**Background**

Stone workshops polish granite and marble slabs before cutting them to size. They need a single-head bridge stone polisher: a slab lies flat, and one rotating head on a bridge works over its whole face. We will build 30 a year. We are a steel fabrication and machining shop, and a local builder does the site work for each customer. Our lathe takes pieces up to 500 mm long.

**Goals**

- Polish the whole face of a 3,200 x 2,000 mm slab, out to its edges and without turning it.
- Take slabs 8 to 60 mm thick.
- Press with up to 3.7 kN, adjustable by the operator during work.
- Give the head 220 N m.
- Use the 140 mm Fickert abrasive blocks that the workshops stock, and wear them evenly across their faces.
- Bring water to the middle of the head while it turns.
- Move at 50 mm/s or more along and across the slab.
- When the stop button is pressed, lift the head off the stone and shut off the water. The button stays within the operator's reach wherever the head is working.

**Constraints**

- The working machine, with its cabinet shut, stays within a bay 5.0 m wide and 5.7 m long.
- An overhead crane loads the slabs. Nothing may stand higher than 2.8 m under its path.
- The floor carries 14 t in all, including the heaviest slab.
- Supplies on site: 380 V three-phase for 12.5 kW of motors, air at 6 bar, and water at 2 bar and 40 L/min.
- The machine runs one shift a day in water and abrasive slurry.

# The design

**Covering the slab inside the bay**

The first choice is what moves. With a fixed bridge and a sliding table, a 3.2 m slab sweeps 6.4 m, and the bay has 5.7 m. So the slab lies still and the bridge travels 3,200 mm along it, while a carriage travels 2,000 mm across.

A 60 mm granite slab weighs about 1,040 kg (3.2 x 2.0 x 0.06 m x 2,700 kg/m³). A solid concrete table 610 mm high would weigh 9.4 t. An 80 mm top on two piers weighs 2.9 t. I estimate the installation at 12.0 t with a 20 mm slab, so 12.7 t with the heaviest. The solid block would take that past 19 t.

Two concrete walls carry the bridge, since they don't mind slurry. A builder can't cast them to machine accuracy, so each carries a welded steel side beam on six levelling stations. The widest gap between stations is 860 mm. I put the worst wheel load at 12 kN, with the carriage at one end. Even the side beam's 80 x 100 x 10 mm tube alone then sees only 35 MPa (12,000 x 860 / 4 over 74,000 mm³).

Grooved wheels on both sides would bind wherever the walls aren't parallel. So the left wheels are grooved and run on a hexagon bar, and the right ones are plain and run on a flat bar. Only the left side steers.

**A bridge that doesn't twist**

The spindle stands 500 mm ahead of the beam's centre, so a polishing force of up to 4.5 kN twists the beam with 2.25 kN m. Open sections of the same 25 mm plate would let the head tilt by about 1.5 mm at the spindle. A closed box 400 mm deep and 442 mm high moves it by about 0.01 mm. The box hangs between the end carriages and only its stepped ends rest on them, which keeps the machine low.

The carriage runs on two size 35 profile rails, 300 mm apart, with four blocks. After welding, the beam is stress-relieved, and then the rail and rack seats are milled in one set-up. The rail seats' bars carry 5 mm of stock for this.

**Driving both ends together**

At a slab edge the cutting force no longer cancels. The worst case is 220 N m at a mean radius of 160 mm, or 1.4 kN. Rolling drag on some 30 kN of bridge adds 0.6 kN. One 0.75 kW brake motor through an 80:1 worm gives 245 N m, or 8.1 kN at a 30 mm pinion radius, and 55 mm/s.

Two motors would need synchronising, so one cross shaft drives a pinion at each side. A solid 30 mm shaft would let the far pinion lag about 4 mm at full torque. A 60 x 5 mm tube between 30 mm stubs cuts that to about 1 mm. The carriage has its own 0.75 kW motor with a 70:1 cycloidal reducer, for 7.1 kN and 63 mm/s.

**Pressing by force, not position**

A screw lift would set a height, but the blocks wear and slabs vary, so I want a set force. Two 63 mm air cylinders flank the spindle and leave its axis free for drive and water. At 6 bar they lift with 3.36 kN against 2.0 kN of weight. When they press, 2.2 bar stays under the pistons. It carries all but 0.8 kN of that weight, which makes up for friction in the splines, and one regulator sets 0.8 to 4.5 kN.

The main motor weighs 142 kg. On the moving quill it would bring the weight to 3.4 kN and leave nothing to lift with. So it stays on the carriage and drives a splined hub, through which the spindle slides 240 mm. Six XPA belts carry 3 kW each, 18 kW against the motor's 11. Pulleys of 112 and 236 mm turn 970 rpm into 460 rpm and give 228 N m before belt losses.

The spindle line is 950 mm long and the lathe takes 500, so two 475 mm shafts meet in a keyed muff. One stainless liner runs through both, so there is no water joint inside the quill. A lance slides in the liner on two O-rings, under a rotary union.

At a slab corner only a quarter of the abrasive ring touches, and up to 4.5 kN sits 153 mm off the axis. That bends the head shaft with 690 N m: about 85 MPa where the coupling's key seat leaves 44.5 mm around a 22 mm bore. I make it of 42CrMo4.

**Rocking the blocks slowly**

Blocks held rigidly would not wear evenly, so six radial shafts rock them. A cam fixed to the still part of the head would swing each block 460 times a minute. Instead, two planets mesh with a 37-tooth gear on the shaft and a 35-tooth gear on the cam. The cam gains 2/35 of a turn per turn, which makes 26 swings a minute. Its 1.8° slope rocks the blocks about 6° each way. Toothed sectors link all six shafts, so two followers drive them. Torque reaches the case through a bonded rubber bush, and a 12 mm bronze plate takes the thrust.

**Making thirty a year**

Plates are laser-cut, welded, and bored or milled afterwards where they locate something. That calls for flat shapes and machining stock, not press tools. Round, hollow bodies such as the quill housing, column, head drum and case are sand-cast in iron, then turned. Tool holders are ductile iron. The as-cast walls of yoke, case and tool holders get 1.5 to 2° of draft. Wheels, racks and rails are C45, hardened where they run. Motors, gearboxes, guides, cylinders, seals and switchgear are bought.

**Supplies, assembly and service**

Power, air and water climb from the right wall through one drag chain to the bridge, and a second chain takes them on to the carriage. Bellows cover the guides, and a tray under the blocks catches their oil.

The side beams come first, with their rails on, and then the beam with its end carriages. The beam's feet are dowelled once the end carriages stand square. The carriage is built up apart: first the belts while its roof is off, then column, yoke and cylinders. The quill enters from below and the head is built up under it. The guard's two halves then close round the head, with two screws each. The whole carriage is then bolted to its guide blocks. Belts are checked through a side hatch, but changing them means taking the roof and column off and lifting the motor. The lance draws out upward. The 970 mm liner needs about 3.2 m above the floor, so the crane must be parked clear.

**Against the brief**

- Slab face: met. The spindle reaches both long edges, stops 20 mm inside one short edge and passes the other by 20 mm. The blocks sweep out to 230 mm.
- Thickness: met. The raised head clears a 60 mm slab by 122 mm. With its blocks' full 38 mm gone, it still reaches 28 mm below the top of an 8 mm slab.
- Force: not shown. The sum gives just 3.7 kN, without drag in the cylinder seals and quill. That drag must be worked out and the counter-pressure lowered to suit, which adds 0.56 kN per bar. Spline friction at full torque could hold back some 0.8 kN while the quill slides, so the splines are oiled and this is to be tested. With the whole weight carried, that would leave 2.9 kN, so the counter-pressure is set to 2.2 bar instead of 3.6 and lets 0.8 kN of the head's weight press too. With free splines the range runs from 0.8 to 4.5 kN. The head shaft's 85 MPa reverse as it turns; side force and the key seat's notch bring them to about 200, against a fatigue strength of about 300 for 42CrMo4. The regulator sits on the cabinet, which rides with the bridge, but across the side beam and 1.1 m from the pendant's face. Adjusting during work is missed until it moves to the pendant.
- Torque: missed. Belt losses of 3 to 5 % leave 217 to 221 N m, and the head's seals and gears take more. The motor pulley must shrink to 106 mm, for 241 N m before losses.
- Block type: met. Even wear: to be tested.
- Water: 40 L/min runs at 4.3 m/s in the 14 mm lance. Flow at 2 bar is to be tested.
- Speed: met, 55 and 63 mm/s against 50.
- Stop: without current the valve lifts the head and the water valve shuts; to be tested. If the air failed, the valve's check valve alone would only hold the head where it is, so a 10 L air tank on the bridge, with its own check valve towards the supply, stores enough for one lift. A lift takes 1.35 L (5,605 mm² x 240 mm) and brings the tank from 6 bar to about 5, which still lifts with 2.8 kN against 2.0. Spline friction adds to that only until the blocks leave the stone, with the tank still near 6 bar. The tank stays full when the supply is shut off, so its cock must be opened before service. The button's reach is met: the pendant rides with the bridge, and the operator follows it along an 805 mm aisle beside the table. The blocks sweep 230 mm into that aisle, so a guard of stainless sheet surrounds the head and rises with it, 127 mm clear of a 60 mm slab. The blocks wear by 38 mm, so the sheet ends 48 mm above the faces of new ones, and a rubber skirt reaches 43 mm further down. Protection from the moving guard and carriage is missed: both need trip edges on both sides, wired to the stop circuit. The edges' profile and relay, a holder that reaches past the traverse motor, and a cable that follows the head's 240 mm stroke have to be worked out.
- Bay: met, about 4.5 m wide (of 5.0) and 5.1 m long (of 5.7) with the pendant at the front end of travel.
- Height: met, 2.5 m of 2.8, at the main motor.
- Floor load: met by estimate, 12.7 t of 14. Concrete (7.5 t) and slab leave 5.5 t for steel and bought parts, which I put at 4.2.
- Motor power: met, 11 + 0.75 + 0.75 = 12.5 kW.
- A shift a day in slurry: seal and bearing life are to be tested.

The model that follows doesn't have the trip edges, the 106 mm motor pulley or the regulator on the pendant yet. Don't release it for building before they are in.

design.py (build123d, millimetres) builds the pieces and their assembly, and ends with product, the parts list, where each made piece names the folder of its shop programs. Part 1 of 6:

FILE: design.py
"""Single-head bridge stone polisher for slabs of 3200 x 2000 mm.

The bridge runs along y on two side beams, the carriage along x on the bridge, and the quill along z in the carriage.
"""

import math
from collections import defaultdict
from functools import cache

from build123d import *


BRIDGE_RANGE, CARRIAGE_RANGE, LIFT = (-730, 2470), (-970, 1030), 240

# Foundation and work
WALL_T, WALL_L, WALL_H = 210, 4400, 1020
TABLE_W, TABLE_L, TABLE_T, TABLE_TOP = 2000, 3200, 80, 610
TABLE_X, TABLE_Y = -160, 1750
PIER_T, PIER_L, PIER_X = 270, 2480, 570
SLAB_T = 20

# Side beams: x runs along a beam from its middle, +y points inboard
TRACK_X, TRACK_L, TRACK_W, TRACK_END_T = 1750, 4500, 180, 20
TRACK_Y, SECTION_L = TRACK_L / 2, TRACK_L - 2 * TRACK_END_T
SOLE_Z, SOLE_T = 1125, 15
WEB_W, WEB_H, WEB_WALL, WEB_R = 80, 100, 10, 15
TROUGH_H, TROUGH_T = 100, 12
TROUGH_Z = SOLE_Z + SOLE_T + WEB_H
TRACK_TOP, RAIL_Z = TROUGH_Z + TROUGH_H, TROUGH_Z + TROUGH_T
RIB_T, RIB_PITCH = 10, 450
RIBS = [(k - 4.5) * RIB_PITCH for k in range(10)]
STATIONS = [-2090, -1230, -370, 370, 1230, 2090]
PAD_L, PAD_W, PAD_T = 150, 170, 35
STUD_Y, ANCHORS, ANCHOR_DEPTH = 62, [(48, 45), (-48, -45)], 100
CAP_W, CAP_T, CAP_BOLTS = 45, 5, (-70, 0, 70)
RAIL_L, HEX_RAIL_AF, FLAT_RAIL_W, FLAT_RAIL_H = 4360, 50, 70, 40
RAIL_SCREWS = [(k - 5) * 420 for k in range(11)]
TRACK_BUFFER_Z = 1314
TROUGH_DRAINS, DRAIN_D, SOLE_EARTH = [(-2200, -60), (2200, -60)], 20, (-510, -65)
DOG_X, DOG_L, DOG_T, DOG_Z, DOG_HOLES = 1820, 80, 6, 1290, (-25, 25)

# Racks and pinions of both travels
MODULE, PINION_TEETH, RACK_W, RACK_H = 3, 20, 30, 30
RACK_PITCH, PINION_R, PINION_HUB = math.pi * MODULE, MODULE * PINION_TEETH / 2, 20
RACK_LINE, RACK_HOLE_Z, BACKLASH = RACK_H - MODULE, 10, 0.15
SIDE_RACK_TEETH, SIDE_RACK_Z, SIDE_RACK_HOLES = 375, 1318, [(k - 5.5) * 300 for k in range(12)]
BEAM_RACK_TEETH, BEAM_RACK_HOLES = 251, [(k - 3.5) * 300 for k in range(8)]
SIDE_RACK_Y = TRACK_W / 2 - TROUGH_T - RACK_W / 2

# End carriages
END_Y, END_L, END_W, END_TOP, END_PLATE_T = 1380, 1160, 240, 1557, 20
CHEEK_Z, CHEEK_T, LUG_L, LUG_Z = 1347, 20, 420, 1265
WINDOW_W, WINDOW_Z, WINDOW_H, END_PLATE_Z = 196, 1392, 55, 1352
BUMPER_W, BUMPER_Z = 88, 1305
WHEEL_Y, WHEEL_D, WHEEL_W, AXLE_D = 400, 200, 80, 40
AXLE_Z, WHEEL_BEARING = RAIL_Z + FLAT_RAIL_H + WHEEL_D / 2, (AXLE_D, 80, 18)
KEEPER_T, KEEPER_SLOT, KEEPER_EDGE, KEEPER_HOLES = 6, 6.2, 14, [(-28, 28), (28, 28)]
SCRAPER_HOLES, SCRAPER_HOLE_Z, SCRAPER_GAP, SCRAPER_T = (-70, 70), 1372, 0.3, 8
SWITCH_Y, GROUND_UNDER, RING_PRESS, REGISTER_PLAY = 180, 0.04, 0.03, 0.15
SWITCH_NOSE, SWITCH_GAP = 21, 3

# Bridge drive
CROSS_Y, CROSS_Z, SHAFT_D = 1320, SIDE_RACK_Z + RACK_LINE + PINION_R, 30
UNIT_SIDE, UNIT_BOLTS, UNIT_FOOT, UNIT_H = 108, 83, 13, 40  # flange bearing UCF206
TUBE_L, TUBE_D, TUBE_WALL, COUPLING_SPIGOT, COUPLING_L, COUPLING_SEAT = 2900, 60, 5, 25, 110, 70
STUB_X, DRIVE_STUB_L, IDLE_STUB_L = 1495, 655, 420
PINION_X = TRACK_X + SIDE_RACK_Y - RACK_W / 2 - PINION_HUB
STUB_KEYS, KEY_L = (35, PINION_X + 25 - STUB_X), 45
GEARBOX_X, GEARBOX_W, WORM_OFFSET, WORM_TOP, WORM_RATIO = 1970, 140, 90, 130, 80
GEARBOX_KEY, GEARBOX_KEY_L = GEARBOX_X + GEARBOX_W / 2 - STUB_X, 100
GEARBOX_PCD, TORQUE_PLATE_T = 130, 10
POSTS = [(y, z) for y in (-185, 150) for z in (5, 85)]
POST_L = GEARBOX_X - TORQUE_PLATE_T - TRACK_X - END_W / 2

# Bridge beam
BEAM_L, BEAM_Y, BEAM_D, BEAM_Z, BEAM_TOP, BEAM_T = 3840, 1400, 400, 1250, 1692, 25
BEAM_FRONT, BEAM_BACK, BEAM_LIP = BEAM_Y - BEAM_D / 2, BEAM_Y + BEAM_D / 2, 12
BEAM_NOTCH, BEAM_BOTTOM_L, BEAM_CAP_T = 1622, 2800, 10
BULKHEADS, BULKHEAD_T = (-1360, -680, 0, 680, 1360), 12
FOOT_W, FOOT_BOLTS, FOOT_DOWELS = 520, [(x, y) for x in (-70, 70) for y in (-235, 235)], [(0, -235), (0, 235)]
GUIDE_L, GUIDE_W, GUIDE_H, GUIDE_ZS, GUIDE_PITCH = 2960, 34, 29, (1320, 1620), 80  # size 35 profile rail
GUIDE_X, GUIDE_SCREWS = -45, [(k - 18) * GUIDE_PITCH for k in range(37)]
BLOCK_L, BLOCK_W, BLOCK_H, BLOCK_HOLES, BLOCK_PORT, BLOCK_XS = 112, 70, 55, 50, 39, (-438, 280)
SEAT_W, SEAT_T, SEAT_SHOULDER, RACK_SEAT_W, RACK_SEAT_T = 60, 25, 5, 30, 21
SEAT_Y, RACK_SEAT_Y, BEAM_RACK_X = BEAM_FRONT - SEAT_T, BEAM_FRONT - RACK_SEAT_T, 110
MANHOLE, BEAM_EARTH = (140, 1440, 1535), (1880, 1400)
CLIP_XS, CLIP_Y, CLIP_D, CLIP_TAB = [-1800 + 480 * k for k in range(8)], 1500, 28, 22
BELLOWS_X, BELLOWS_FRONT, BELLOWS_BACK, BELLOWS_Z, BELLOWS_H = 1610, 1104, 1340, 1214, 516
PLEATS, PLEAT_DEPTH, CLOTH_T, BELLOWS_COLLAR, CLAMP_W, CLAMP_T = (38, 40), 33, 2, 22, 26, 3
FRAME_T, FRAME_BACK, FRAME_TOP = 12, 1375, 1730
BEAM_SWITCH_Z, SWITCH_LUG_T, BEAM_BUFFER_Z, BEAM_BUFFER_Y, TONGUE_Y = 1713, 12, 1392, 1172, 1197
BUFFER_D, BUFFER_L, BUFFER_STUD, BUFFER_GAP, BUFFER_LUG_T, BUFFER_LUG_H = 50, 30, 10, 15, 25, 60
TONGUE_ROOT_ZS = (1340, 1465)
TANK_Y, TANK_FOOT, TANK_FOOT_T, TANK_BOLTS, TANK_SEAT_T, TANK_PORTS, TANK_PORT_Z = 1835, 200, 5, 172, 12, (-40, 40), 360

# Drag chains and their trays
CHAIN_R, CHAIN_H, CHAIN_W, LINK = 125, 60, 110, 66
CHAIN_OUT = CHAIN_R + CHAIN_H / 2
TRAY_W, TRAY_H, TRAY_T, BEAM_TRAY_L, WALL_TRAY_L = 150, 40, 6, 3200, 2000
BEAM_CHAIN_X, BEAM_CHAIN_Z, BEAM_CHAIN_RUN = -1120, 1737, 815
BEAM_CHAIN_Y, SHOE_L, SHOE_T, CHAIN_HOLES = BEAM_BACK + TRAY_W / 2, 80, 8, (-30, 30)
WALL_CHAIN_X, WALL_CHAIN_Y, WALL_CHAIN_Z = 2030, 2700, 1097
WALL_CHAIN_RUNS, WALL_TRAY_Y, TRAY_ARMS, TRAY_ARM_T = (470, 1340), 3130, (-850, 0, 850), 8
TRAY_ARM_W, TRAY_ARM_H, TRAY_ARM_R, TRAY_ANCHORS, TRAY_ANCHOR_DROP = 100, 110, 10, (-25, 25), 75
WALL_TRAY_Z, BEAM_TRAY_Z = WALL_CHAIN_Z - CHAIN_OUT - TRAY_T, BEAM_CHAIN_Z - CHAIN_OUT - TRAY_T
CHAIN_FOOT, WALL_FACE = 25, TRACK_X + WALL_T / 2
SUPPLY_BOX_Y, WATER_COCK_Y, FILTER_Y, SUPPLY_Z, SUPPLY_BOX_EARS = 1980, 1760, 1520, 880, (-115, 115)

# Carriage
PLATE_LEFT, PLATE_RIGHT, PLATE_Z, PLATE_TOP, PLATE_Y, PLATE_T = -515, 357, 1213, 1738, 1100, 25
PLATE_X, PLATE_W = (PLATE_LEFT + PLATE_RIGHT) / 2, PLATE_RIGHT - PLATE_LEFT
PLATE_BACK, BLOCK_Y = PLATE_Y + PLATE_T, SEAT_Y - BLOCK_H
BLOCK_SCREWS = [(x + a * BLOCK_HOLES / 2, z + b * BLOCK_HOLES / 2) for x in BLOCK_XS for z in GUIDE_ZS for a in (-1, 1) for b in (-1, 1)]
TRAVERSE_X, TRAVERSE_Z, TRAVERSE_PCD, TRAVERSE_SPIGOT, TRAVERSE_RATIO, REDUCER_L = 207, 1520, 230, 130, 70, 230
BEAM_RACK_Z = TRAVERSE_Z - PINION_R - RACK_LINE
ENCODER_X, ENCODER_EARS, SIDE_HOLE = -70, (-48, 48), (1050, 1700)
OIL_CUPS, OIL_TEE_X, OIL_PORT_XS, OIL_Z = (-475, 100, 330), 100, (-420, 262), 1274
EDGE_SCREWS = [(PLATE_Y + PLATE_T / 2, BELLOWS_Z + BELLOWS_H / 2 + z) for z in (-170, 0, 170)]
FRAME_SCREWS = [(y, z) for y in (1170, 1320) for z in (BELLOWS_Z + 11, BELLOWS_Z + BELLOWS_H - 11)]
BELLOWS_SCREWS = EDGE_SCREWS + FRAME_SCREWS
CARRIAGE_ENDS = (PLATE_LEFT + CARRIAGE_RANGE[0], PLATE_RIGHT + CARRIAGE_RANGE[1])
DRIP_BOLTS, DRIP_Y, PAN_T, HOOD_T = (20, 118, 216, 314), 1163, 6, 4
DRIP_L, DRIP_W, DRIP_H, BONDED_SEAL = 840, 74, 20, (16, 10.7, 1.5)
SPINDLE_X, SPINDLE_Y = -190, 900
BOX_W, BOX_FRONT, BOX_Z, BOX_T, FLOOR_T, COVER_T, COVER_R, COVER_RETURN = 380, 730, 1347, 20, 25, 2, 18, 90
BOX_SIDE_Y = BOX_FRONT + COVER_T + COVER_R
BOX_FLANGE_W, BOX_FLANGE_H, BOX_FLANGE_T, BOX_FLANGE_Z = 50, 370, 15, 1355
COVER_SCREW_Y, COVER_SCREW_ZS = 795, (1400, 1540, 1680)
BELT_BOX_W, BELT_BOX_FRONT, BELT_BOX_BACK, BELT_BOX_TOP, BELT_FRONT_T, BELT_BACK_T = 410, 720, 1590, 1900, 10, 15
DECK_T = 15
DECK_TOP, ROOF_Z, ROOF_BACK = PLATE_TOP + DECK_T, BELT_BOX_TOP - BOX_T, 1125
DECK_FRONT, DECK_BACK, WALL_SCREW_X = BELT_BOX_FRONT + BELT_FRONT_T, BELT_BOX_BACK - BELT_BACK_T, (BELT_BOX_W - BOX_T) / 2
ROOF_SCREWS, MOTOR_PLATE_SCREWS, TENSION_SCREWS = (775, 1000, 1085), (1180, 1515), (-70, 70)
ROOF_DOWEL_Y, ROOF_DOWEL_DEPTH, MOTOR_PLATE_GAP, TAKE_UP = 820, 15, 2, 18
VALVE_Y, VALVE_Z, VALVE_EARS, JUNCTION_X, JUNCTION_Z, JUNCTION_EARS = 900, 1835, (-32, 32), -90, 1810, (-72, 72)
HATCH_Y, HATCH_Z, HAND_HOLE, HATCH_SCREWS, CARRIAGE_EARTH = 1150, 1813, (220, 70), [(u, v) for u in (-125, 125) for v in (-30, 30)], (-300, 1810)

# Belt drive: six cogged XPA 1450 wedge belts in ISO 4183 grooves, each good for 3 kW here
MOTOR_Y, MOTOR_D, MOTOR_L, MOTOR_FLANGE, MOTOR_PCD, MOTOR_SPIGOT, MOTOR_SHAFT = 1347, 320, 600, 350, 300, 250, 42  # IEC 160L B5
BIG_PULLEY, SMALL_PULLEY, PULLEY_Z, PULLEY_L, BELTS, GROOVE_PITCH, GROOVE_EDGE = 236, 112, 1755, 120, 6, 15, 9
GROOVES, PULLEY_W = [GROOVE_EDGE + k * GROOVE_PITCH for k in range(BELTS)], 2 * GROOVE_EDGE + (BELTS - 1) * GROOVE_PITCH
DATUM_W, GROOVE_ABOVE, GROOVE_BELOW = 11, 3, 11
GROOVE_ANGLES = {SMALL_PULLEY: 34, BIG_PULLEY: 38}  # SPA grooves have the smaller angle up to a datum diameter of 118

# Lift
CYLINDER_X, CYLINDER_TOP, CYLINDER_L, CYLINDER_SIDE, BORE, ROD_D = 143, 2187, 336, 75, 63, 20
TIE_RODS, CYLINDER_BOSS, ROD_THREAD, CYLINDER_FLANGE_T = 56, (38, 15), 32, 15  # SC 63 tie-rod cylinder
YOKE_Z, YOKE_EAR_Z, YOKE_TOP, YOKE_R, YOKE_EAR_R, YOKE_PCD = 2175, 2212, 2254, 98, 30, 112
GREASE_Y, GREASE_Z, YOKE_NIPPLE_Z = -85, 1940, 2232
COLUMN_Z, COLUMN_FLANGE, COLUMN_PCD, COLUMN_BORE, COLUMN_PILOT, COLUMN_TOP_D = 1885, 194, 170, 94, 150, 130
HOUSING_Z, HOUSING_TOP, HOUSING_D, HOUSING_PILOT, HOUSING_FLANGE, HOUSING_FLANGE_T, HOUSING_PCD = 1207, 1490, 185, 190, 250, 20, 220
QUILL_Z, QUILL_L, QUILL_D, QUILL_PCD, CROSSHEAD_T, CROSSHEAD_ARM = 1160, 490, 150, 130, 20, 44
QUILL_TOP, QUILL_PLAY = QUILL_Z + QUILL_L, 0.08  # the chrome takes 0.03 of the play
NIPPLE_ANGLE, NIPPLE_Z, GREASE_GROOVE = 300, 1382, (154, 6)
QUILL_CAP_Z, QUILL_CAP_D, DRUM_PCD, DRUM_PILOT = 1135, 285, 256, 228

# Spindle
NOSE_Z, FLANGE_Z, SPINDLE_TOP, SPLINE_Z, SPLINE_TOP, SHAFT_TOP, SPINDLE_BORE = 1100, 1108, 1575, 1684, 2025, 2050, 25.5
ROLLER_BEARING, ROLLER_BEARING_Z = (60, 110, 28), 1165  # NU2212
THRUST_BEARING, THRUST_BEARING_Z = (60, 110, 36.5), 1470  # 3212
HUB_BEARING, HUB_BEARING_ZS, RING_SLIDE = (80, 125, 22), (1730, 1902), 0.03  # 6016
HUB_Z, HUB_TOP, HUB_SPLINE_L, PULLEY_SEAT, HUB_HOUSING_Z, HUB_HOUSING_PCD = 1695, 1926, 85, 82, 1722, 176
SPLINES, SPLINE_CORE, SPLINE_D, SPLINE_W = 8, 52, 60, 10  # 8 x 52 x 60 x 10
MUFF_BORE, MUFF_D, MUFF_L, NOSE_SEAT, NOSE_NUT_Z = 45, 75, 100, 55, 1113
FLANGE_D, FLANGE_PCD, FLANGE_PILOT, FLANGE_T = 160, 130, 100, 18  # head flange: 100 spigot, six M12

# Water feed: a rotary union in the yoke, and a lance that turns with the spindle and slides in its stainless liner
UNION_D, UNION_L, UNION_FLANGE, UNION_PCD, UNION_ROTOR, UNION_VENT = 46, 70, (76, 8), 62, (30, 94), 30
LANCE_Z, LANCE_D, LANCE_BORE, LANCE_THREAD = 1745, 20, 14, 16
LANCE_TOP, VALVE_SEAT = YOKE_TOP - UNION_ROTOR[1] + LANCE_THREAD, YOKE_TOP + UNION_FLANGE[1]
LANCE_RING, LANCE_GROOVE, LANCE_RING_ZS = (16, 2.5), (16.6, 3.4), (10, 20)
LANCE_SCREW_Z, LANCE_KEYWAY = 2038, (6, 1.5)
LINER_Z, LINER_D, LINER_BORE, LEAD_IN_L, LEAD_IN_ANGLE = 1080, 25, 21, 1.8, 15

# Head
HEAD_ANGLE, ARMS, ROCKER_Z = -72, 6, 930
DRUM_Z, DRUM_SHOULDER, DRUM_D, DRUM_SKIRT, DRUM_WEB_Z, DRUM_WEB_T = 988, 1008, 292, 250, 1040, 24
DRUM_WINDOW = (150, 50)
SEAL_TRACK_BORE, FILLER_AT, DRAIN_PCD, PLUG_THREAD, OIL_LEVEL = 240, (0, 98), 224, (12, 1.5), 1025  # the head is filled with gear oil
CASE_Z, CASE_BOTTOM, CASE_FLOOR, CASE_TOP, CASE_R, CASE_INSIDE, CASE_FLAT = 859, 880, 890, 972, 172, 138, 166
CASE_HUB_R, CASE_HUB_TOP, LID_PCD, LID_TOP, LID_FLANGE_T = 84, 960, 322, 1005, 10
GEAR_MODULE, DRIVE_TEETH, CAM_TEETH, PLANET_TEETH, GEAR_SHIFT = 3, 37, 35, 18, 0.5
PLANET_X = GEAR_MODULE * ((DRIVE_TEETH + CAM_TEETH) / 2 + PLANET_TEETH) / 2
DRIVE_GEAR_Z, DRIVE_GEAR_W, PLANET_Z, PLANET_W = 1014, 24, 992, 47.7
CAM_Z, CAM_DISC_T, CAM_GEAR_W, CAM_RIM, CAM_TILT, CAM_PCD, CAM_BORE = 972, 12, 27.8, (113, 128), 1.8, 84, 66
RUBBER_Z, RUBBER_D, RUBBER_BORE, RUBBER_SLEEVE, RUBBER_FLANGE, RUBBER_PCD = 880, 90, 50, 64, (146, 4), 124
HEAD_SHAFT_Z, HEAD_BORE, HEAD_NUT, CASE_SEAL, LIP_GRIP = 857, 22, (45, 65, 10), (40, 72, 7), 1  # KM9
THRUST_PLATE_T, THRUST_PLAY = 12, 0.3
BUSH_PRESS, JOURNAL_UNDER = 0.05, 0.1  # pressing closes a bush's bore by 0.045, which leaves 0.055 of play
SECTOR_MODULE, SECTOR_TEETH, SECTOR_H, WING_T, SECTOR_HUB = 4, 29, 64, 12, (90, 108)
SECTOR_R, WING_ANGLE = SECTOR_MODULE * SECTOR_TEETH / 2, 180 / ARMS
FOLLOWER_D, FOLLOWER_W, FOLLOWER_STUD, FOLLOWER_THREAD, FOLLOWER_SHOULDER = 26, 12, 23, 12, 17  # KR26
FOLLOWER_ANGLE, FOLLOWER_Z, FOLLOWER_FACES, FOLLOWER_SPOTS, FOLLOWER_SPACER = 17, 20, (98.5, 106.5), (20, 18), 6
ROCKER_START, ROCKER_D, ROCKER_BUSH_D, BUSH_COLLAR, BUSH_FACE, HOLDER_SEAT = 58, 35, 42, 50, 139, 32
SEAL_W, SECTOR_PIN_X = 7, sum(SECTOR_HUB) / 2
HOLDER_X, HOLDER_L, HOLDER_R, HOLDER_DROP, SHOE_FROM, SHOE_TO, SHOE_HALF = 169, 44, 38, 100, -74, 53, 38
DOVETAIL_DEPTH, DOVETAIL_HALF, DOVETAIL_TAPER, DOVETAIL_ANGLE = 8, 26, 3.5, 60  # Fickert 140 block
ABRASIVE_L, ABRASIVE_DROP = 140, 138
GUARD_BORE, GUARD_T, GUARD_Z, GUARD_PLATE_T, GUARD_NECK, GUARD_GAP = 500, 2, 840, 3, 216, 0.5
SKIRT_Z, SKIRT_GRIP = 797, 15

# Switch cabinet and pendant
CABINET_X, CABINET_Y, CABINET_Z, CABINET_W, CABINET_D, CABINET_H, CABINET_T = 1960, 1400, 1265, 800, 236, 682, 2.5
CABINET_FLOOR_T, CABINET_ROOF_T, RIM_T, RIM_W, DOOR_D, DOOR_T, DOOR_GAP, GASKET_W, GASKET_H = 5, 8, 6, 30, 14, 2, 2.5, 22, 20
CABINET_MID, CABINET_TOP = CABINET_Z + CABINET_H / 2, CABINET_Z + CABINET_H + CABINET_ROOF_T
DOOR_X, HINGE_ZS, LOCK_Y = CABINET_X + CABINET_D + RIM_T + DOOR_GAP, (1400, 1810), 1058
CABINET_POSTS, CABINET_POST_Z, CABINET_POST_L, CABINET_BOLT_ZS = (1100, 1700), 1360, 540, (1420, 1860)
GLAND_Y, GLAND_ZS, FLOOR_GLANDS = 1635, (1625, 1665, 1705, 1745, 1785), [(2140, 1060), (2140, 1120), (2140, 1180)]
PANEL_Y, PANEL_W, PANEL_H, PANEL_T, STANDOFF_L = 1310, 560, 620, 5, 20
PANEL_EARTH, FLOOR_EARTH, DOOR_EARTH = (210, -275), (2080, 1720), (1730, 1340)
STANDOFFS = [(u, v) for u in (-260, 260) for v in (-290, 290)]
AIR_SET_AT, MANIFOLD_AT, AIR_EARS = (2105, 1680), (2095, 1575), (-45, 45)
PENDANT_X, PENDANT_Y, PENDANT_Z, PENDANT_W, PENDANT_D, PENDANT_H, PENDANT_T = 1322, 410, 1495, 358, 223, 340, 2
PENDANT_ROOF_T, PENDANT_FLOOR_T, FASCIA_T = 6, 5, 3
PENDANT_MID, PENDANT_TOP = PENDANT_Z + PENDANT_H / 2, PENDANT_Z + PENDANT_H + PENDANT_ROOF_T
FASCIA_Y = PENDANT_Y - PENDANT_D - RIM_T - FASCIA_T
FASCIA_SCREWS = [(u, v) for u in (-168, 168) for v in (-160, 160)]
SCREEN_AT, SCREEN, METER_AT, METER = (-58, 70), (200, 150), (107, 80), 80
SCREEN_SCREWS, METER_SCREWS = [(u, v) for u in (-94, 94) for v in (-69, 69)], 64
BUTTON_XS, BUTTON_ZS = (-135, -51, 33, 117), (-43, -113)
ARM_Z, ARM_D, ARM_WALL, ARM_ROOT, ARM_TIP, ELBOW_PCD = 2020, 60, 4, (2075, 1230), (1335, 297), 92
ARM_L = math.dist(ARM_ROOT, ARM_TIP) - 2 * 30
ARM_ANGLE = math.degrees(math.atan2(ARM_TIP[1] - ARM_ROOT[1], ARM_TIP[0] - ARM_ROOT[0]))

# Switchgear on the mounting panel: name, rating, width, height, depth, place, grams
SWITCHGEAR = [
    ("Main breaker", "circuit breaker 380 V 40 A", 75, 130, 70, (-200, 205), 900),
    ("Breaker row", "miniature circuit breakers 380 V 6 A", 110, 90, 70, (-90, 205), 700),
    ("Power supply", "power supply 380 V to 24 V 5 A", 60, 125, 115, (15, 205), 700),
    ("Safety relay", "two-channel safety relay 24 V", 45, 100, 115, (90, 205), 300),
    ("Line contactor", "safety contactor pair 380 V 32 A, coil 24 V", 95, 85, 100, (180, 205), 900),
    ("Bridge inverter", "inverter 380 V 0.75 kW with brake output", 90, 170, 140, (-200, -5), 1500),
    ("Traverse inverter", "inverter 380 V 0.75 kW with brake output", 90, 170, 140, (-85, -5), 1500),
    ("Spindle starter", "star-delta starter 380 V 11 kW with overload relay", 180, 140, 120, (100, -5), 2600),
    ("Controller", "PLC 24 V, 24 inputs, 16 outputs, 2 counters", 175, 90, 85, (-160, -200), 650),
    ("Terminal strip", "terminal strip 380 V 41 A with earth bar", 260, 50, 50, (100, -200), 600),
    ("Current transformer", "wound-primary current transformer 380 V, 30 A to 1 A", 60, 80, 70, (235, -5), 350),
]

# Metric threads: coarse pitch, width across flats, heights of a bolt's head and of a nut
PITCH = {4: 0.7, 5: 0.8, 6: 1, 8: 1.25, 10: 1.5, 12: 1.75, 16: 2, 20: 2.5}
HEXAGON = {5: (8, 3.5, 4.7), 6: (10, 4, 5.2), 8: (13, 5.3, 6.8), 10: (16, 6.4, 8.4), 12: (18, 7.5, 10.8), 16: (24, 10, 14.8), 20: (30, 12.5, 18)}
CAP_HEAD = {4: 7, 5: 8.5, 6: 10, 8: 13, 10: 16, 12: 18, 16: 24}
BUTTON_HEAD = {4: (7.6, 2.2), 5: (9.5, 2.75), 6: (10.5, 3.3)}
WASHER = {6: (6.4, 12, 1.6), 8: (8.4, 16, 1.6), 10: (10.5, 20, 2), 12: (13, 24, 2.5), 16: (17, 30, 3), 20: (21, 37, 3)}

# DIN 6885 keys by shaft diameter: width, height, depth in the shaft
KEYS = {30: (8, 7, 4), 32: (10, 8, 5), 42: (12, 8, 5), 45: (14, 9, 5.5), 50: (14, 9, 5.5), 55: (16, 10, 6), 60: (12, 8, 5), 82: (14, 9, 5.5)}

# Ways to face a piece's z axis; the upright ones keep its y axis upright
UP, DOWN, FRONT, RIGHT = Location(), Rot(180, 0, 0), Rot(90, 0, 0), Plane.YZ.location
BACK, LEFT = Rot(0, 0, 180) * FRONT, Rot(0, 0, 180) * RIGHT
STANDING = (Align.CENTER, Align.CENTER, Align.MIN)
HANGING = (Align.CENTER, Align.CENTER, Align.MAX)


def polar(r, degrees):
    return r * math.cos(math.radians(degrees)), r * math.sin(math.radians(degrees))


def tan(degrees):
    return math.tan(math.radians(degrees))


def bolt_circle(diameter, count, start=0):
    return [polar(diameter / 2, start + 360 * k / count) for k in range(count)]


def square(side):
    return [(a * side / 2, b * side / 2) for a in (-1, 1) for b in (-1, 1)]


def half_section(outside, inside=(), edge=1.0):
    """The face that is revolved about Z. Steps rise from z = 0 as (diameter, length), or (from, to, length) for a cone; square outer corners are chamfered."""

    def side(steps):
        z, points = 0, []
        for *diameters, length in steps:
            points += [(diameters[0] / 2, z), (diameters[-1] / 2, z + length)]
            z += length
        return points

    outer = side(outside)
    inner = side(inside or [(0, outer[-1][1])])
    loop = [Vector(r, z) for r, z in outer + inner[::-1]]
    loop = [p for p, before in zip(loop, loop[-1:] + loop) if (p - before).length > 1e-6]
    corners = []
    for before, p, after in zip(loop[-1:] + loop, loop, loop[1:] + loop[:1]):
        come, go = p - before, after - p
        if edge and p.X > 0 and come.normalized().cross(go.normalized()).Z > 0.99:
            size = min(edge, come.length * 0.3, go.length * 0.3)
            corners += [p - come.normalized() * size, p + go.normalized() * size]
        else:
            corners.append(p)
    return Face(Wire.make_polygon([(p.X, 0, p.Y) for p in corners]))


def holes(diameter, places):
    """Round holes in the open sketch."""
    with Locations(*places):
        Circle(diameter / 2, mode=Mode.SUBTRACT)


def bores(diameter, depth, places):
    """Flat-ended holes in the open part, each along -z of its place."""
    with Locations(*places):
        Cylinder(diameter / 2, depth, align=HANGING, mode=Mode.SUBTRACT)


def tapped(d, depth, places, pitch=None):
    """Blind tapped holes in the open part: thread, three pitches of core hole, and the drill's point."""
    pitch = pitch or PITCH[d]
    core = round(d - pitch, 1)
    tool = half_section([(0, core, core / 2 / tan(59)), (core, 3 * pitch), (d, depth)], edge=0)
    with Locations(*places):
        add(Solid.revolve(tool.moved(Pos(0, 0, -tool.bounding_box().max.Z)), 360, Axis.Z), mode=Mode.SUBTRACT)


def on_face(z, points, way=UP):
    return [Pos(x, y, z) * way for x, y in points]


def key_seat(d, middle, length):
    """A round-ended key seat on the +x side of the open shaft."""
    width, _, depth = KEYS[d]
    seat = Solid.extrude(Face(Wire([Edge.make_line((0, -width / 2, -(straight := (length - width) / 2)), (0, -width / 2, straight)),
                                    Edge.make_three_point_arc((0, -width / 2, straight), (0, 0, length / 2), (0, width / 2, straight)),
                                    Edge.make_line((0, width / 2, straight), (0, width / 2, -straight)),
                                    Edge.make_three_point_arc((0, width / 2, -straight), (0, 0, -length / 2), (0, -width / 2, -straight))])), (depth + 1, 0, 0))
    add(seat.moved(Pos(d / 2 - depth, 0, middle)), mode=Mode.SUBTRACT)


def keyway_reach(d):
    _, height, depth = KEYS[d]
    return d / 2 - depth + height + 0.3


def keyway(d, length, start=0):
    """A broached keyway on the +x side of the open hub's bore."""
    with Locations((0, 0, start)):
        Box(keyway_reach(d), KEYS[d][0], length, align=(Align.MIN, Align.CENTER, Align.MIN), mode=Mode.SUBTRACT)


def flank_angle(module, teeth, r, shift=0.0, backlash=BACKLASH):
    """Half the angle that a 20 degree involute tooth takes up at radius r."""
    pressure, pitch_r = math.radians(20), module * teeth / 2
    here = math.acos(min(pitch_r * math.cos(pressure) / r, 1))
    half = (module * (math.pi / 2 + 2 * shift * math.tan(pressure)) - backlash) / 2 / pitch_r
    return math.degrees(half + math.tan(pressure) - pressure - math.tan(here) + here)


def gear_face(module, teeth, shift=0.0):
    """A spur gear's outline, with a tooth on +x."""
    pitch_r = module * teeth / 2
    tip, root = pitch_r + module * (1 + shift), pitch_r - module * (1.25 - shift)
    low = max(root, pitch_r * math.cos(math.radians(20)))
    flank = [(r, flank_angle(module, teeth, r, shift)) for r in (low + (tip - low) * k / 5 for k in range(6))]
    (_, waist), (_, land), edges = flank[0], flank[-1], []
    foot = waist + math.degrees(0.4 / root) * (shift < 0)
    for middle in (360 * k / teeth for k in range(teeth)):
        edges += [Edge.make_spline([polar(r, middle + way * a) for r, a in flank]) for way in (-1, 1)]
        edges.append(Edge.make_three_point_arc(polar(tip, middle - land), polar(tip, middle), polar(tip, middle + land)))
        edges.append(Edge.make_three_point_arc(polar(root, middle + foot), polar(root, middle + 180 / teeth), polar(root, middle + 360 / teeth - foot)))
        if low > root:
            edges += [Edge.make_line(polar(root, middle + way * foot), polar(low, middle + way * waist)) for way in (-1, 1)]
    return Face(Wire(edges))


def gear_tip(module, teeth, shift=0.0):
    return module * (teeth + 2 + 2 * shift)


def tooth_gaps(module, teeth, start, width, shift=0.0):
    """Cuts the teeth into the open blank."""
    ring = Face(Wire.make_circle(gear_tip(module, teeth, shift) / 2 + 1)) - gear_face(module, teeth, shift)
    add(Solid.extrude(ring.faces()[0].moved(Pos(0, 0, start)), (0, 0, width)), mode=Mode.SUBTRACT)


def channel(width, height, wall):
    """A sharp-cornered channel across x, its back on z = 0."""
    half = width / 2
    corners = [(-half, 0), (half, 0), (half, height), (half - wall, height), (half - wall, wall), (wall - half, wall), (wall - half, height), (-half, height)]
    return Face(Wire.make_polygon([(0, y, z) for y, z in corners]))


def folded_u(width, depth, t, radius):
    """A strip folded to a U in the xy plane: its back outside on y = 0, its legs toward +y."""
    with BuildSketch() as strip:
        with Locations((0, depth)):
            RectangleRounded(width, 2 * depth, radius + t)
            RectangleRounded(width - 2 * t, 2 * (depth - t), radius, mode=Mode.SUBTRACT)
        Rectangle(width, depth, align=(Align.CENTER, Align.MIN), mode=Mode.INTERSECT)
    return strip.sketch


def ring(outside, inside, length, edge=0.5):
    with BuildPart() as part:
        revolve(half_section([(outside, length)], [(inside, length)], edge), Axis.Z)
    return part.part


# ---------------------------------------------------------------- Side beams


def make_levelling_pad():
    with BuildPart() as pad:
        with BuildSketch():
            Rectangle(PAD_L, PAD_W)
            holes(20, [(0, -STUD_Y), (0, STUD_Y)])
            holes(25, ANCHORS)
        extrude(amount=PAD_T)
        # The push screw bears on the inner anchor and shifts the pad sideways.
        bores(16, PAD_W / 2 - ANCHORS[0][1], [Pos(ANCHORS[0][0], PAD_W / 2, PAD_T / 2) * BACK])
    return pad.part


def make_sole():
    with BuildPart() as sole:
        with BuildSketch():
            Rectangle(SECTION_L, TRACK_W)
            holes(22, [(x, y) for x in STATIONS for y in (-STUD_Y, STUD_Y)])
            holes(6, [SOLE_EARTH])
        extrude(amount=SOLE_T)
    return sole.part


def make_web_tube():
    with BuildPart() as tube:
        with BuildSketch(Plane.YZ):
            RectangleRounded(WEB_W, WEB_H, WEB_R)
            RectangleRounded(WEB_W - 2 * WEB_WALL, WEB_H - 2 * WEB_WALL, WEB_R - WEB_WALL, mode=Mode.SUBTRACT)
        extrude(amount=SECTION_L / 2, both=True)
        bores(8, WEB_WALL, [Pos(0, -WEB_W / 2, 0) * FRONT])  # vent
    return tube.part


def make_trough():
    with BuildPart() as trough:
        extrude(channel(TRACK_W, TROUGH_H, TROUGH_T), SECTION_L / 2, both=True)
        bores(10, TROUGH_T, on_face(TROUGH_T, [(x, 0) for x in RAIL_SCREWS]))
        bores(DRAIN_D, TROUGH_T, on_face(TROUGH_T, TROUGH_DRAINS))
        rack_z = SIDE_RACK_Z + RACK_HOLE_Z - TROUGH_Z
        bores(9, TROUGH_T, [Pos(x, -TRACK_W / 2, rack_z) * FRONT for x in SIDE_RACK_HOLES])
        bores(6, TROUGH_T, [Pos(x + dx, -TRACK_W / 2, DOG_Z - TROUGH_Z) * FRONT for x in (-DOG_X, DOG_X) for dx in DOG_HOLES])
    return trough.part


def make_rib():
    with BuildPart() as rib:
        with BuildSketch():
            Rectangle((TRACK_W - WEB_W) / 2 - 2, WEB_H, align=(Align.MIN, Align.CENTER))
            chamfer(vertices().group_by(Axis.X)[0], 10)
        extrude(amount=RIB_T)
    return rib.part


def make_track_end():
    height = TRACK_TOP - SOLE_Z
    with BuildPart() as end:
        with BuildSketch():
            Rectangle(TRACK_W, height, align=(Align.CENTER, Align.MIN))
        extrude(amount=TRACK_END_T)
        tapped(10, 17, [Pos(x, height, TRACK_END_T / 2) * BACK for x in CAP_BOLTS])
        tapped(10, BUFFER_STUD, [Pos(0, TRACK_BUFFER_Z - SOLE_Z, TRACK_END_T)])
    return end.part


def make_buffer_hood():
    with BuildPart() as hood:
        with BuildSketch():
            with Locations((0, (CAP_W - TRACK_END_T) / 2)):
                RectangleRounded(TRACK_W, CAP_W, 3)
            holes(11, [(x, 0) for x in CAP_BOLTS])
        extrude(amount=CAP_T)
    return hood.part


def countersunk(d, depth, places):
    """Clearance holes for ISO 10642 screws in the open part."""
    with Locations(*places):
        CounterSinkHole(d * 1.1 / 2, d * 2.24 / 2, depth, 90)


def make_hexagon_rail():
    with BuildPart() as rail:
        with BuildSketch(Plane.YZ):
            with Locations((0, HEX_RAIL_AF / 2)):
                RegularPolygon(HEX_RAIL_AF / 2, 6, major_radius=False)
        extrude(amount=RAIL_L / 2, both=True)
        countersunk(10, HEX_RAIL_AF, on_face(HEX_RAIL_AF, [(x, 0) for x in RAIL_SCREWS]))
    return rail.part


def make_flat_rail():
    with BuildPart() as rail:
        Box(RAIL_L, FLAT_RAIL_W, FLAT_RAIL_H, align=STANDING)
        countersunk(10, FLAT_RAIL_H, on_face(FLAT_RAIL_H, [(x, 0) for x in RAIL_SCREWS]))
    return rail.part


def rack(count, hole, screws):
    """A rack with a tooth in its middle and half a gap at each end."""
    root, half, end = RACK_LINE - 1.25 * MODULE, (RACK_PITCH / 2 - BACKLASH) / 2, count * RACK_PITCH / 2
    foot, land = half + 1.25 * MODULE * tan(20), half - MODULE * tan(20)
    middles = [(k - count // 2) * RACK_PITCH for k in range(count)]
    teeth = [(x + dx, z) for x in middles for dx, z in ((-foot, root), (-land, RACK_H), (land, RACK_H), (foot, root))]
    with BuildPart() as bar:
        with BuildSketch(Plane.XZ):
            Polygon((-end, root), (-end, 0), (end, 0), (end, root), *teeth[::-1], align=None)
            holes(hole, [(x, RACK_HOLE_Z) for x in screws])
        extrude(amount=RACK_W / 2, both=True)
    return bar.part


def make_side_rack():
    return rack(SIDE_RACK_TEETH, 8, SIDE_RACK_HOLES)


def make_beam_rack():
    return rack(BEAM_RACK_TEETH, 9, BEAM_RACK_HOLES)


def make_switch_dog():
    with BuildPart() as dog:
        with BuildSketch():
            RectangleRounded(DOG_L, 30, 3)
        extrude(amount=DOG_T)
        countersunk(6, DOG_T, on_face(DOG_T, [(x, 0) for x in DOG_HOLES]))
    return dog.part


def make_tray_arm():
    reach = WALL_CHAIN_X + TRAY_W / 2 - WALL_FACE
    with BuildPart() as arm:
        with BuildSketch():
            with Locations((reach, 0)):
                add(folded_u(2 * reach, TRAY_ARM_H, TRAY_ARM_T, TRAY_ARM_R))
            Rectangle(reach, TRAY_ARM_H, align=(Align.MIN, Align.MIN), mode=Mode.INTERSECT)
        extrude(amount=TRAY_ARM_W / 2, both=True)
        bores(13.5, TRAY_ARM_T, [Pos(TRAY_ARM_T, TRAY_ANCHOR_DROP, z) * RIGHT for z in TRAY_ANCHORS])
    return arm.part


def tray(length, fixed_end):
    with BuildPart() as part:
        extrude(channel(TRAY_W, TRAY_H, TRAY_T), length / 2, both=True)
        bores(6, TRAY_T, on_face(TRAY_T, [(fixed_end, y) for y in CHAIN_HOLES]))
    return part.part


def make_wall_tray():
    return tray(WALL_TRAY_L, WALL_CHAIN_Y - WALL_CHAIN_RUNS[0] - CHAIN_FOOT / 2 - WALL_TRAY_Y)


def make_beam_tray():
    return tray(BEAM_TRAY_L, BEAM_CHAIN_X + BEAM_CHAIN_RUN + CHAIN_FOOT / 2)


# ---------------------------------------------------------------- End carriages and bridge drive


def cheek(tapped_holes):
    """A side plate of an end carriage, about the middle of its lower edge; tapped_holes are (diameter, y, z) in the machine."""
    half, high, low = END_L / 2 - END_PLATE_T, END_TOP - CHEEK_T - CHEEK_Z, LUG_Z - CHEEK_Z
    with BuildPart() as plate:
        with BuildSketch():
            Polygon((-half, 0), (-LUG_L / 2 - 20, 0), (-LUG_L / 2, low), (LUG_L / 2, low), (LUG_L / 2 + 20, 0), (half, 0), (half, high), (-half, high), align=None)
            holes(AXLE_D, [(y, AXLE_Z - CHEEK_Z) for y in (-WHEEL_Y, WHEEL_Y)])
            holes(72, [(CROSS_Y - END_Y, CROSS_Z - CHEEK_Z)])
            holes(10, [(CROSS_Y - END_Y + y, CROSS_Z - CHEEK_Z + z) for y, z in square(UNIT_BOLTS)])
            for d, y, z in tapped_holes:
                holes(d, [(y - END_Y, z - CHEEK_Z)])
        extrude(amount=CHEEK_T)
    return plate.part


KEEPER_SCREWS = [(END_Y + axle + y, AXLE_Z + z) for axle in (-WHEEL_Y, WHEEL_Y) for y, z in KEEPER_HOLES]


def make_inner_cheek():
    """It has the keepers' holes too; they hold it while the axle seats are bored."""
    return cheek([(8, y, z) for y, z in KEEPER_SCREWS])


def make_drive_cheek():
    return cheek([(8, y, z) for y, z in KEEPER_SCREWS] + [(12, CROSS_Y + y, CROSS_Z + z) for y, z in POSTS])


def make_cabinet_cheek():
    return cheek([(8, y, z) for y, z in KEEPER_SCREWS] + [(18, END_Y + y, DOG_Z) for y in (-SWITCH_Y, SWITCH_Y)])


def make_saddle_plate():
    with BuildPart() as plate:
        with BuildSketch():
            Rectangle(END_W, END_L - 2 * END_PLATE_T)
            holes(16, [(x, y + BEAM_Y - END_Y) for x, y in FOOT_BOLTS])
            holes(12, [(x, y + BEAM_Y - END_Y) for x, y in FOOT_DOWELS])
        extrude(amount=CHEEK_T)
    return plate.part


def make_window_plate():
    """Its tongue hangs into the trough behind the scraper and takes the buffer's blow."""
    with BuildPart() as plate:
        with BuildSketch():
            Rectangle(END_W, END_TOP - END_PLATE_Z, align=(Align.CENTER, Align.MIN))
            Rectangle(BUMPER_W, END_PLATE_Z - BUMPER_Z, align=(Align.CENTER, Align.MAX))
            with Locations((0, WINDOW_Z + WINDOW_H / 2 - END_PLATE_Z)):
                RectangleRounded(WINDOW_W, WINDOW_H, 4, mode=Mode.SUBTRACT)
            holes(6, [(x, SCRAPER_HOLE_Z - END_PLATE_Z) for x in SCRAPER_HOLES])
        extrude(amount=END_PLATE_T)
    return plate.part


def scraper(notch):
    """A plate that hangs into the trough, about its screws; notch is the right half of the rail's outline, as (x, z in the machine)."""
    right = [*((x, z - SCRAPER_HOLE_Z) for x, z in notch), (45, notch[-1][1] - SCRAPER_HOLE_Z), (45, -16), (90, -16), (90, 18)]
    with BuildPart() as plate:
        with BuildSketch():
            Polygon(*right, *((-x, z) for x, z in right[::-1]), align=None)
            holes(6.6, [(x, 0) for x in SCRAPER_HOLES])
        extrude(amount=SCRAPER_T)
    return plate.part


def make_hexagon_scraper():
    top, half = RAIL_Z + HEX_RAIL_AF + SCRAPER_GAP, (HEX_RAIL_AF / 2 + SCRAPER_GAP) * tan(30)
    return scraper([(half, top), (half + 22 * tan(30), top - 22)])


def make_flat_scraper():
    top, half = RAIL_Z + FLAT_RAIL_H + SCRAPER_GAP, FLAT_RAIL_W / 2 + 1
    return scraper([(half, top), (half, top - 12)])


def wheel(tread):
    seat, width = WHEEL_BEARING[1] - RING_PRESS, WHEEL_BEARING[2]
    with BuildPart() as part:
        revolve(half_section(tread, [(seat, width), (72, WHEEL_W - 2 * width), (seat, width)]), Axis.Z)
    return part.part


def make_plain_wheel():
    return wheel([(WHEEL_D, 27), (WHEEL_D - 4, 26), (WHEEL_D, 27)])  # relieved over the rail's screws


def make_grooved_wheel():
    """It rolls on the hexagon's top face; its flanks stand 0.2 clear and only guide."""
    depth, root = 18, AXLE_Z - RAIL_Z - HEX_RAIL_AF
    floor, flank = HEX_RAIL_AF * tan(30) + 0.4, depth * tan(30)
    rim, outside = (WHEEL_W - floor) / 2 - flank, 2 * (root + depth)
    return wheel([(outside, rim), (outside, 2 * root, flank), (2 * root, floor), (2 * root, outside, flank), (outside, rim)])


def make_axle():
    with BuildPart() as axle:
        revolve(half_section([(AXLE_D - GROUND_UNDER, END_W + 14)], edge=1.5), Axis.Z)
        with Locations((0, KEEPER_EDGE, END_W)):
            Box(AXLE_D, AXLE_D, KEEPER_SLOT, align=(Align.CENTER, Align.MIN, Align.MIN), mode=Mode.SUBTRACT)
    return axle.part


def make_axle_spacer():
    """Faced to suit the welded end carriage."""
    return ring(50, 40.5, (END_W - WHEEL_W) / 2 - CHEEK_T)


def make_bearing_spacer():
    return ring(50, 40.5, WHEEL_W - 2 * WHEEL_BEARING[2])


def make_keeper():
    with BuildPart() as keeper:
        with BuildSketch():
            with Locations((0, KEEPER_EDGE)):
                RectangleRounded(82, 28, 3, align=(Align.CENTER, Align.MIN))
            holes(9, KEEPER_HOLES)
        extrude(amount=KEEPER_T)
    return keeper.part


def set_screw_hole(d, outside, bore, zs):
    """Tapped holes opposite the keyway of the open hub."""
    bores(d, (outside - bore / 2) / 2, [Pos(-outside / 2, 0, z) * LEFT for z in zs])


def make_pinion():
    with BuildPart() as pinion:
        revolve(half_section([(50, PINION_HUB), (gear_tip(MODULE, PINION_TEETH), RACK_W)], [(SHAFT_D, PINION_HUB + RACK_W)], 0.5), Axis.Z)
        tooth_gaps(MODULE, PINION_TEETH, PINION_HUB, RACK_W)
        keyway(SHAFT_D, PINION_HUB + RACK_W)
        set_screw_hole(8, 50, SHAFT_D, [PINION_HUB / 2])
    return pinion.part


def stub(length, keys):
    with BuildPart() as shaft:
        revolve(half_section([(SHAFT_D - GROUND_UNDER, length)], edge=0.5), Axis.Z)
        for middle, key_length in keys:
            key_seat(SHAFT_D, middle, key_length)
    return shaft.part


def make_drive_stub():
    return stub(DRIVE_STUB_L, [*((z, KEY_L) for z in STUB_KEYS), (GEARBOX_KEY, GEARBOX_KEY_L)])


def make_idle_stub():
    return stub(IDLE_STUB_L, [(z, KEY_L) for z in STUB_KEYS])


def make_cross_tube():
    return ring(TUBE_D, TUBE_D - 2 * TUBE_WALL, TUBE_L, edge=0)


COUPLING_SCREW_Z = STUB_X + STUB_KEYS[0] - TUBE_L / 2 + COUPLING_SPIGOT


def make_shaft_coupling():
    length, seat = COUPLING_SPIGOT + COUPLING_L, COUPLING_SEAT
    with BuildPart() as hub:
        revolve(half_section([(TUBE_D - 2 * TUBE_WALL - 0.3, COUPLING_SPIGOT), (TUBE_D, COUPLING_L)], [(40, length - seat), (SHAFT_D, seat)]), Axis.Z)
        keyway(SHAFT_D, seat, length - seat)
        set_screw_hole(8, TUBE_D, SHAFT_D, [COUPLING_SCREW_Z])
    return hub.part


def make_torque_plate():
    with BuildPart() as plate:
        with BuildSketch():
            Polygon((-210, -20), (-70, -85), (70, -85), (175, -20), (175, 110), (-210, 110), align=None)
            fillet(vertices(), 15)
            holes(50, [(0, 0)])
            holes(11, bolt_circle(GEARBOX_PCD, 4, 45))
            holes(13.5, POSTS)
        extrude(amount=TORQUE_PLATE_T)
    return plate.part


def make_gearbox_post():
    return ring(30, 13.5, POST_L)


# ---------------------------------------------------------------- Bridge beam

WEB_Z, FOOT_TOP = BEAM_Z + BEAM_T, END_TOP + BEAM_T
BEAM_WEB_H = BEAM_TOP - BEAM_T - WEB_Z


def make_beam_web():
    half, step = BEAM_L / 2 - BEAM_CAP_T, FOOT_TOP - WEB_Z
    right = [(BEAM_NOTCH, 0), (BEAM_NOTCH, step), (half, step), (half, BEAM_WEB_H)]
    with BuildPart() as web:
        with BuildSketch():
            Polygon(*right, *((-x, z) for x, z in right[::-1]), align=None)
        extrude(amount=BEAM_T)
    return web.part


def plain_plate(width, height, t):
    with BuildPart() as plate:
        with BuildSketch():
            Rectangle(width, height)
        extrude(amount=t)
    return plate.part


CLIP_SCREWS = [(x, CLIP_Y + CLIP_TAB) for x in CLIP_XS]


def make_top_flange():
    with BuildPart() as flange:
        with BuildSketch():
            Rectangle(BEAM_L, BEAM_D + 2 * BEAM_LIP)
            holes(6, [(x, y - BEAM_Y) for x, y in (*CLIP_SCREWS, BEAM_EARTH)])
        extrude(amount=BEAM_T)
    return flange.part


def make_switch_lug():
    with BuildPart() as lug:
        with BuildSketch():
            with Locations((0, BEAM_TOP - BEAM_SWITCH_Z)):
                Rectangle(44, 42, align=(Align.CENTER, Align.MIN))
            fillet(vertices().group_by(Axis.Y)[-1], 10)
            holes(18, [(0, 0)])
        extrude(amount=SWITCH_LUG_T)
    return lug.part


def make_bottom_flange():
    return plain_plate(BEAM_BOTTOM_L, BEAM_D + 2 * BEAM_LIP, BEAM_T)


def make_beam_cap():
    return plain_plate(BEAM_D, BEAM_TOP - BEAM_T - FOOT_TOP, BEAM_CAP_T)


def make_bulkhead():
    with BuildPart() as plate:
        with BuildSketch():
            Rectangle(BEAM_D - 2 * BEAM_T, BEAM_WEB_H, align=(Align.CENTER, Align.MIN))
            chamfer(vertices(), 20)
            holes(TUBE_D + 10, [(CROSS_Y - BEAM_Y, CROSS_Z - WEB_Z)])
            holes(MANHOLE[0], [(MANHOLE[1] - BEAM_Y, MANHOLE[2] - WEB_Z)])
        extrude(amount=BULKHEAD_T)
    return plate.part


def make_beam_foot():
    with BuildPart() as foot:
        with BuildSketch():
            with Locations((BEAM_NOTCH - TRACK_X, 0)):
                Rectangle(BEAM_L / 2 - BEAM_NOTCH, FOOT_W, align=(Align.MIN, Align.CENTER))
            fillet(vertices(), 10)
            holes(17.5, FOOT_BOLTS)
            holes(12, FOOT_DOWELS)
        extrude(amount=BEAM_T)
    return foot.part


def seat_bar(length, width, t, screws):
    with BuildPart() as bar:
        with BuildSketch():
            Rectangle(length, width)
            holes(8, screws)
        extrude(amount=t)
    return bar.part


def make_guide_seat():
    """The rail stands on a milled shoulder along its lower side."""
    with BuildPart() as seat:
        add(seat_bar(GUIDE_L, SEAT_W, SEAT_T, [(x, 0) for x in GUIDE_SCREWS]))
        with BuildSketch(Plane.XY.offset(SEAT_T)):
            with Locations((0, -GUIDE_W / 2)):
                Rectangle(GUIDE_L, (SEAT_W - GUIDE_W) / 2, align=(Align.CENTER, Align.MAX))
        extrude(amount=SEAT_SHOULDER)
    return seat.part


def make_rack_seat():
    return seat_bar(2360, RACK_SEAT_W, RACK_SEAT_T, [(x, 0) for x in BEAM_RACK_HOLES])


def make_tank_seat():
    return seat_bar(TANK_FOOT, TANK_FOOT, TANK_SEAT_T, square(TANK_BOLTS))


def on_beam(points):
    return [(y - BEAM_FRONT, z - BEAM_Z) for y, z in points]


def frame(screws, outline):
    """An end frame for the bellows, about the beam's lower front edge; screws and outline are (y, z) in the machine."""
    with BuildPart() as plate:
        with BuildSketch():
            Polygon(*on_beam(outline), align=None)
            holes(5, on_beam(screws))
        extrude(amount=FRAME_T)
    return plate.part

def make_beam_frame():
    lip, under = BEAM_FRONT - BEAM_LIP - 1, BEAM_TOP - BEAM_T - 1
    return frame(BELLOWS_SCREWS, [(PLATE_Y, PLATE_Z), (FRAME_BACK, PLATE_Z), (FRAME_BACK, WEB_Z - 1), (BEAM_FRONT, WEB_Z - 1), (BEAM_FRONT, under), (lip, under),
                                  (lip, BEAM_TOP), (FRAME_BACK, BEAM_TOP), (FRAME_BACK, FRAME_TOP), (PLATE_Y, FRAME_TOP)])


def make_carriage_frame():
    """Its tongue meets the buffer and widens to its root between lower guide and rack; its upper arm trips the limit switch."""
    low, high, web = BEAM_Z - 5, BEAM_TOP + 5, PLATE_BACK + 12
    under, over = BEAM_BUFFER_Z - BUFFER_LUG_H / 2, BEAM_BUFFER_Z + BUFFER_LUG_H / 2
    tongue = [(web, TONGUE_ROOT_ZS[0]), (TONGUE_Y, under), (TONGUE_Y, over), (web, TONGUE_ROOT_ZS[1])]
    return frame(FRAME_SCREWS, [(PLATE_BACK, PLATE_Z), (FRAME_BACK, PLATE_Z), (FRAME_BACK, low), (web, low), *tongue, (web, high), (FRAME_BACK, high),
                                (FRAME_BACK, FRAME_TOP), (PLATE_BACK, FRAME_TOP)])


def bellows_outline(inset, wall):
    """The corners of a band round the guides, open at the back, about the beam's lower front edge."""
    front, back, low, high = BELLOWS_FRONT + inset, BELLOWS_BACK, BELLOWS_Z + inset, BELLOWS_Z + BELLOWS_H - inset
    return on_beam([(back, low), (back, low + wall), (front + wall, low + wall), (front + wall, high - wall), (back, high - wall), (back, high), (front, high), (front, low)])


def make_bellows_clamp():
    """It holds the cloth flange of a bellows down all round."""
    with BuildPart() as clamp:
        with BuildSketch():
            Polygon(*bellows_outline(0, CLAMP_W), align=None)
            fillet(vertices(), 3)
            holes(5.5, on_beam(BELLOWS_SCREWS))
        extrude(amount=CLAMP_T)
    return clamp.part


def make_buffer_lug():
    reach = BEAM_FRONT - BEAM_BUFFER_Y
    with BuildPart() as lug:
        with BuildSketch():
            with Locations((reach, 0)):
                Rectangle(2 * reach, BUFFER_LUG_H, align=(Align.MAX, Align.CENTER))
            fillet(vertices().group_by(Axis.X)[0], 10)
            holes(10, [(0, 0)])
        extrude(amount=BUFFER_LUG_T)
    return lug.part


# ---------------------------------------------------------------- Carriage

TRAVERSE_BOLTS = [(TRAVERSE_X + x, TRAVERSE_Z + z) for x, z in bolt_circle(TRAVERSE_PCD, 4)]
OIL_PORTS = [(x, OIL_Z) for x in (*OIL_PORT_XS, OIL_TEE_X)]
BLOCK_SEAT, BLOCK_SEAT_DEPTH, BLOCK_SINK = (128, 76, 10), PLATE_BACK - BLOCK_Y, (15, 10)
# The top walls of the upper seats rest on their blocks and carry the carriage's weight; the lower seats have play
BLOCK_SEATS = [(x, z) for x in BLOCK_XS for z in (GUIDE_ZS[0], GUIDE_ZS[1] - (BLOCK_SEAT[1] - BLOCK_W) / 2)]


def on_plate(points):
    return [(x - PLATE_X, z - PLATE_Z) for x, z in points]


def make_carriage_plate():
    height = PLATE_TOP - PLATE_Z
    with BuildPart() as plate:
        with BuildSketch():
            Rectangle(PLATE_W, height, align=(Align.CENTER, Align.MIN))
            holes(TRAVERSE_SPIGOT + REGISTER_PLAY, on_plate([(TRAVERSE_X, TRAVERSE_Z)]))
            holes(12, on_plate(TRAVERSE_BOLTS))
            holes(70, on_plate([(ENCODER_X, TRAVERSE_Z)]))
            holes(6, on_plate([(ENCODER_X, TRAVERSE_Z + z) for z in ENCODER_EARS]))
            holes(8, on_plate(OIL_PORTS))
            holes(9, on_plate(BLOCK_SCREWS))
        extrude(amount=PLATE_T)
        with BuildSketch():
            with Locations(*on_plate(BLOCK_SEATS)):
                RectangleRounded(*BLOCK_SEAT)
        extrude(amount=BLOCK_SEAT_DEPTH, mode=Mode.SUBTRACT)
        bores(*BLOCK_SINK, on_face(PLATE_T, on_plate(BLOCK_SCREWS)))
        tapped(10, 14, [Pos(x - PLATE_X, height, PLATE_T / 2) * BACK for x in OIL_CUPS])
        tapped(5, 12, [Pos(x, z - PLATE_Z, PLATE_BACK - y) * way for x, way in ((-PLATE_W / 2, LEFT), (PLATE_W / 2, RIGHT)) for y, z in EDGE_SCREWS])
    return plate.part


OIL_HOLES = [(x + 40, PLATE_BACK + 14) for x in OIL_CUPS[:1]] + [(x - 40, PLATE_BACK + 14) for x in OIL_CUPS[2:]]


def make_carriage_hood():
    with BuildPart() as hood:
        with BuildSketch():
            Rectangle(PLATE_W, FRAME_BACK - PLATE_BACK, align=(Align.CENTER, Align.MIN))
            holes(10, [(x - PLATE_X, y - PLATE_BACK) for x, y in OIL_HOLES])
        extrude(amount=HOOD_T)
    return hood.part


def make_carriage_pan():
    with BuildPart() as pan:
        with BuildSketch():
            Rectangle(PLATE_W - 2 * FRAME_T, FRAME_BACK - PLATE_BACK, align=(Align.CENTER, Align.MIN))
            holes(11, [(x - PLATE_X, DRIP_Y - PLATE_BACK) for x in DRIP_BOLTS])
        extrude(amount=PAN_T)
    return pan.part


def make_drip_tray():
    """It lies under all four blocks and holds a litre; any of its sealed bolts drains it."""
    with BuildPart() as part:
        extrude(folded_u(DRIP_W, DRIP_H, COVER_T, 2), DRIP_L / 2, both=True)
        bores(11, COVER_T, [Pos(0, COVER_T, x - PLATE_X) * BACK for x in DRIP_BOLTS])
    return part.part


def make_drip_tray_end():
    with BuildPart() as end:
        with BuildSketch():
            Rectangle(DRIP_W, DRIP_H, align=(Align.CENTER, Align.MIN))
            fillet(vertices().group_by(Axis.Y)[0], 2 + COVER_T)
        extrude(amount=COVER_T)
    return end.part


def make_box_flange():
    """From the side of the spindle box; its holes let a key at the block screws, and both flanges are cut alike."""
    with BuildPart() as flange:
        with BuildSketch():
            Rectangle(BOX_FLANGE_W, BOX_FLANGE_H, align=(Align.MIN, Align.MIN))
            fillet(vertices().group_by(Axis.X)[-1], 8)
            holes(16, [(SPINDLE_X - BOX_W / 2 - BLOCK_XS[0] - BLOCK_HOLES / 2, GUIDE_ZS[1] + z - BOX_FLANGE_Z) for z in (-BLOCK_HOLES / 2, BLOCK_HOLES / 2)])
        extrude(amount=BOX_FLANGE_T)
    return flange.part


def make_box_side():
    with BuildPart() as side:
        with BuildSketch():
            Rectangle(PLATE_Y - BOX_SIDE_Y, PLATE_TOP - BOX_Z, align=(Align.MIN, Align.MIN))
            holes(6, [(COVER_SCREW_Y - BOX_SIDE_Y, z - BOX_Z) for z in COVER_SCREW_ZS])
            holes(20, [(SIDE_HOLE[0] - BOX_SIDE_Y, SIDE_HOLE[1] - BOX_Z)])
        extrude(amount=BOX_T)
    return side.part


def about_spindle(width, front, back):
    """A rectangle in the open sketch, whose origin is the spindle's axis."""
    with Locations((0, (front + back) / 2 - SPINDLE_Y)):
        Rectangle(width, back - front)


RODS = [(-CYLINDER_X, 0), (CYLINDER_X, 0)]
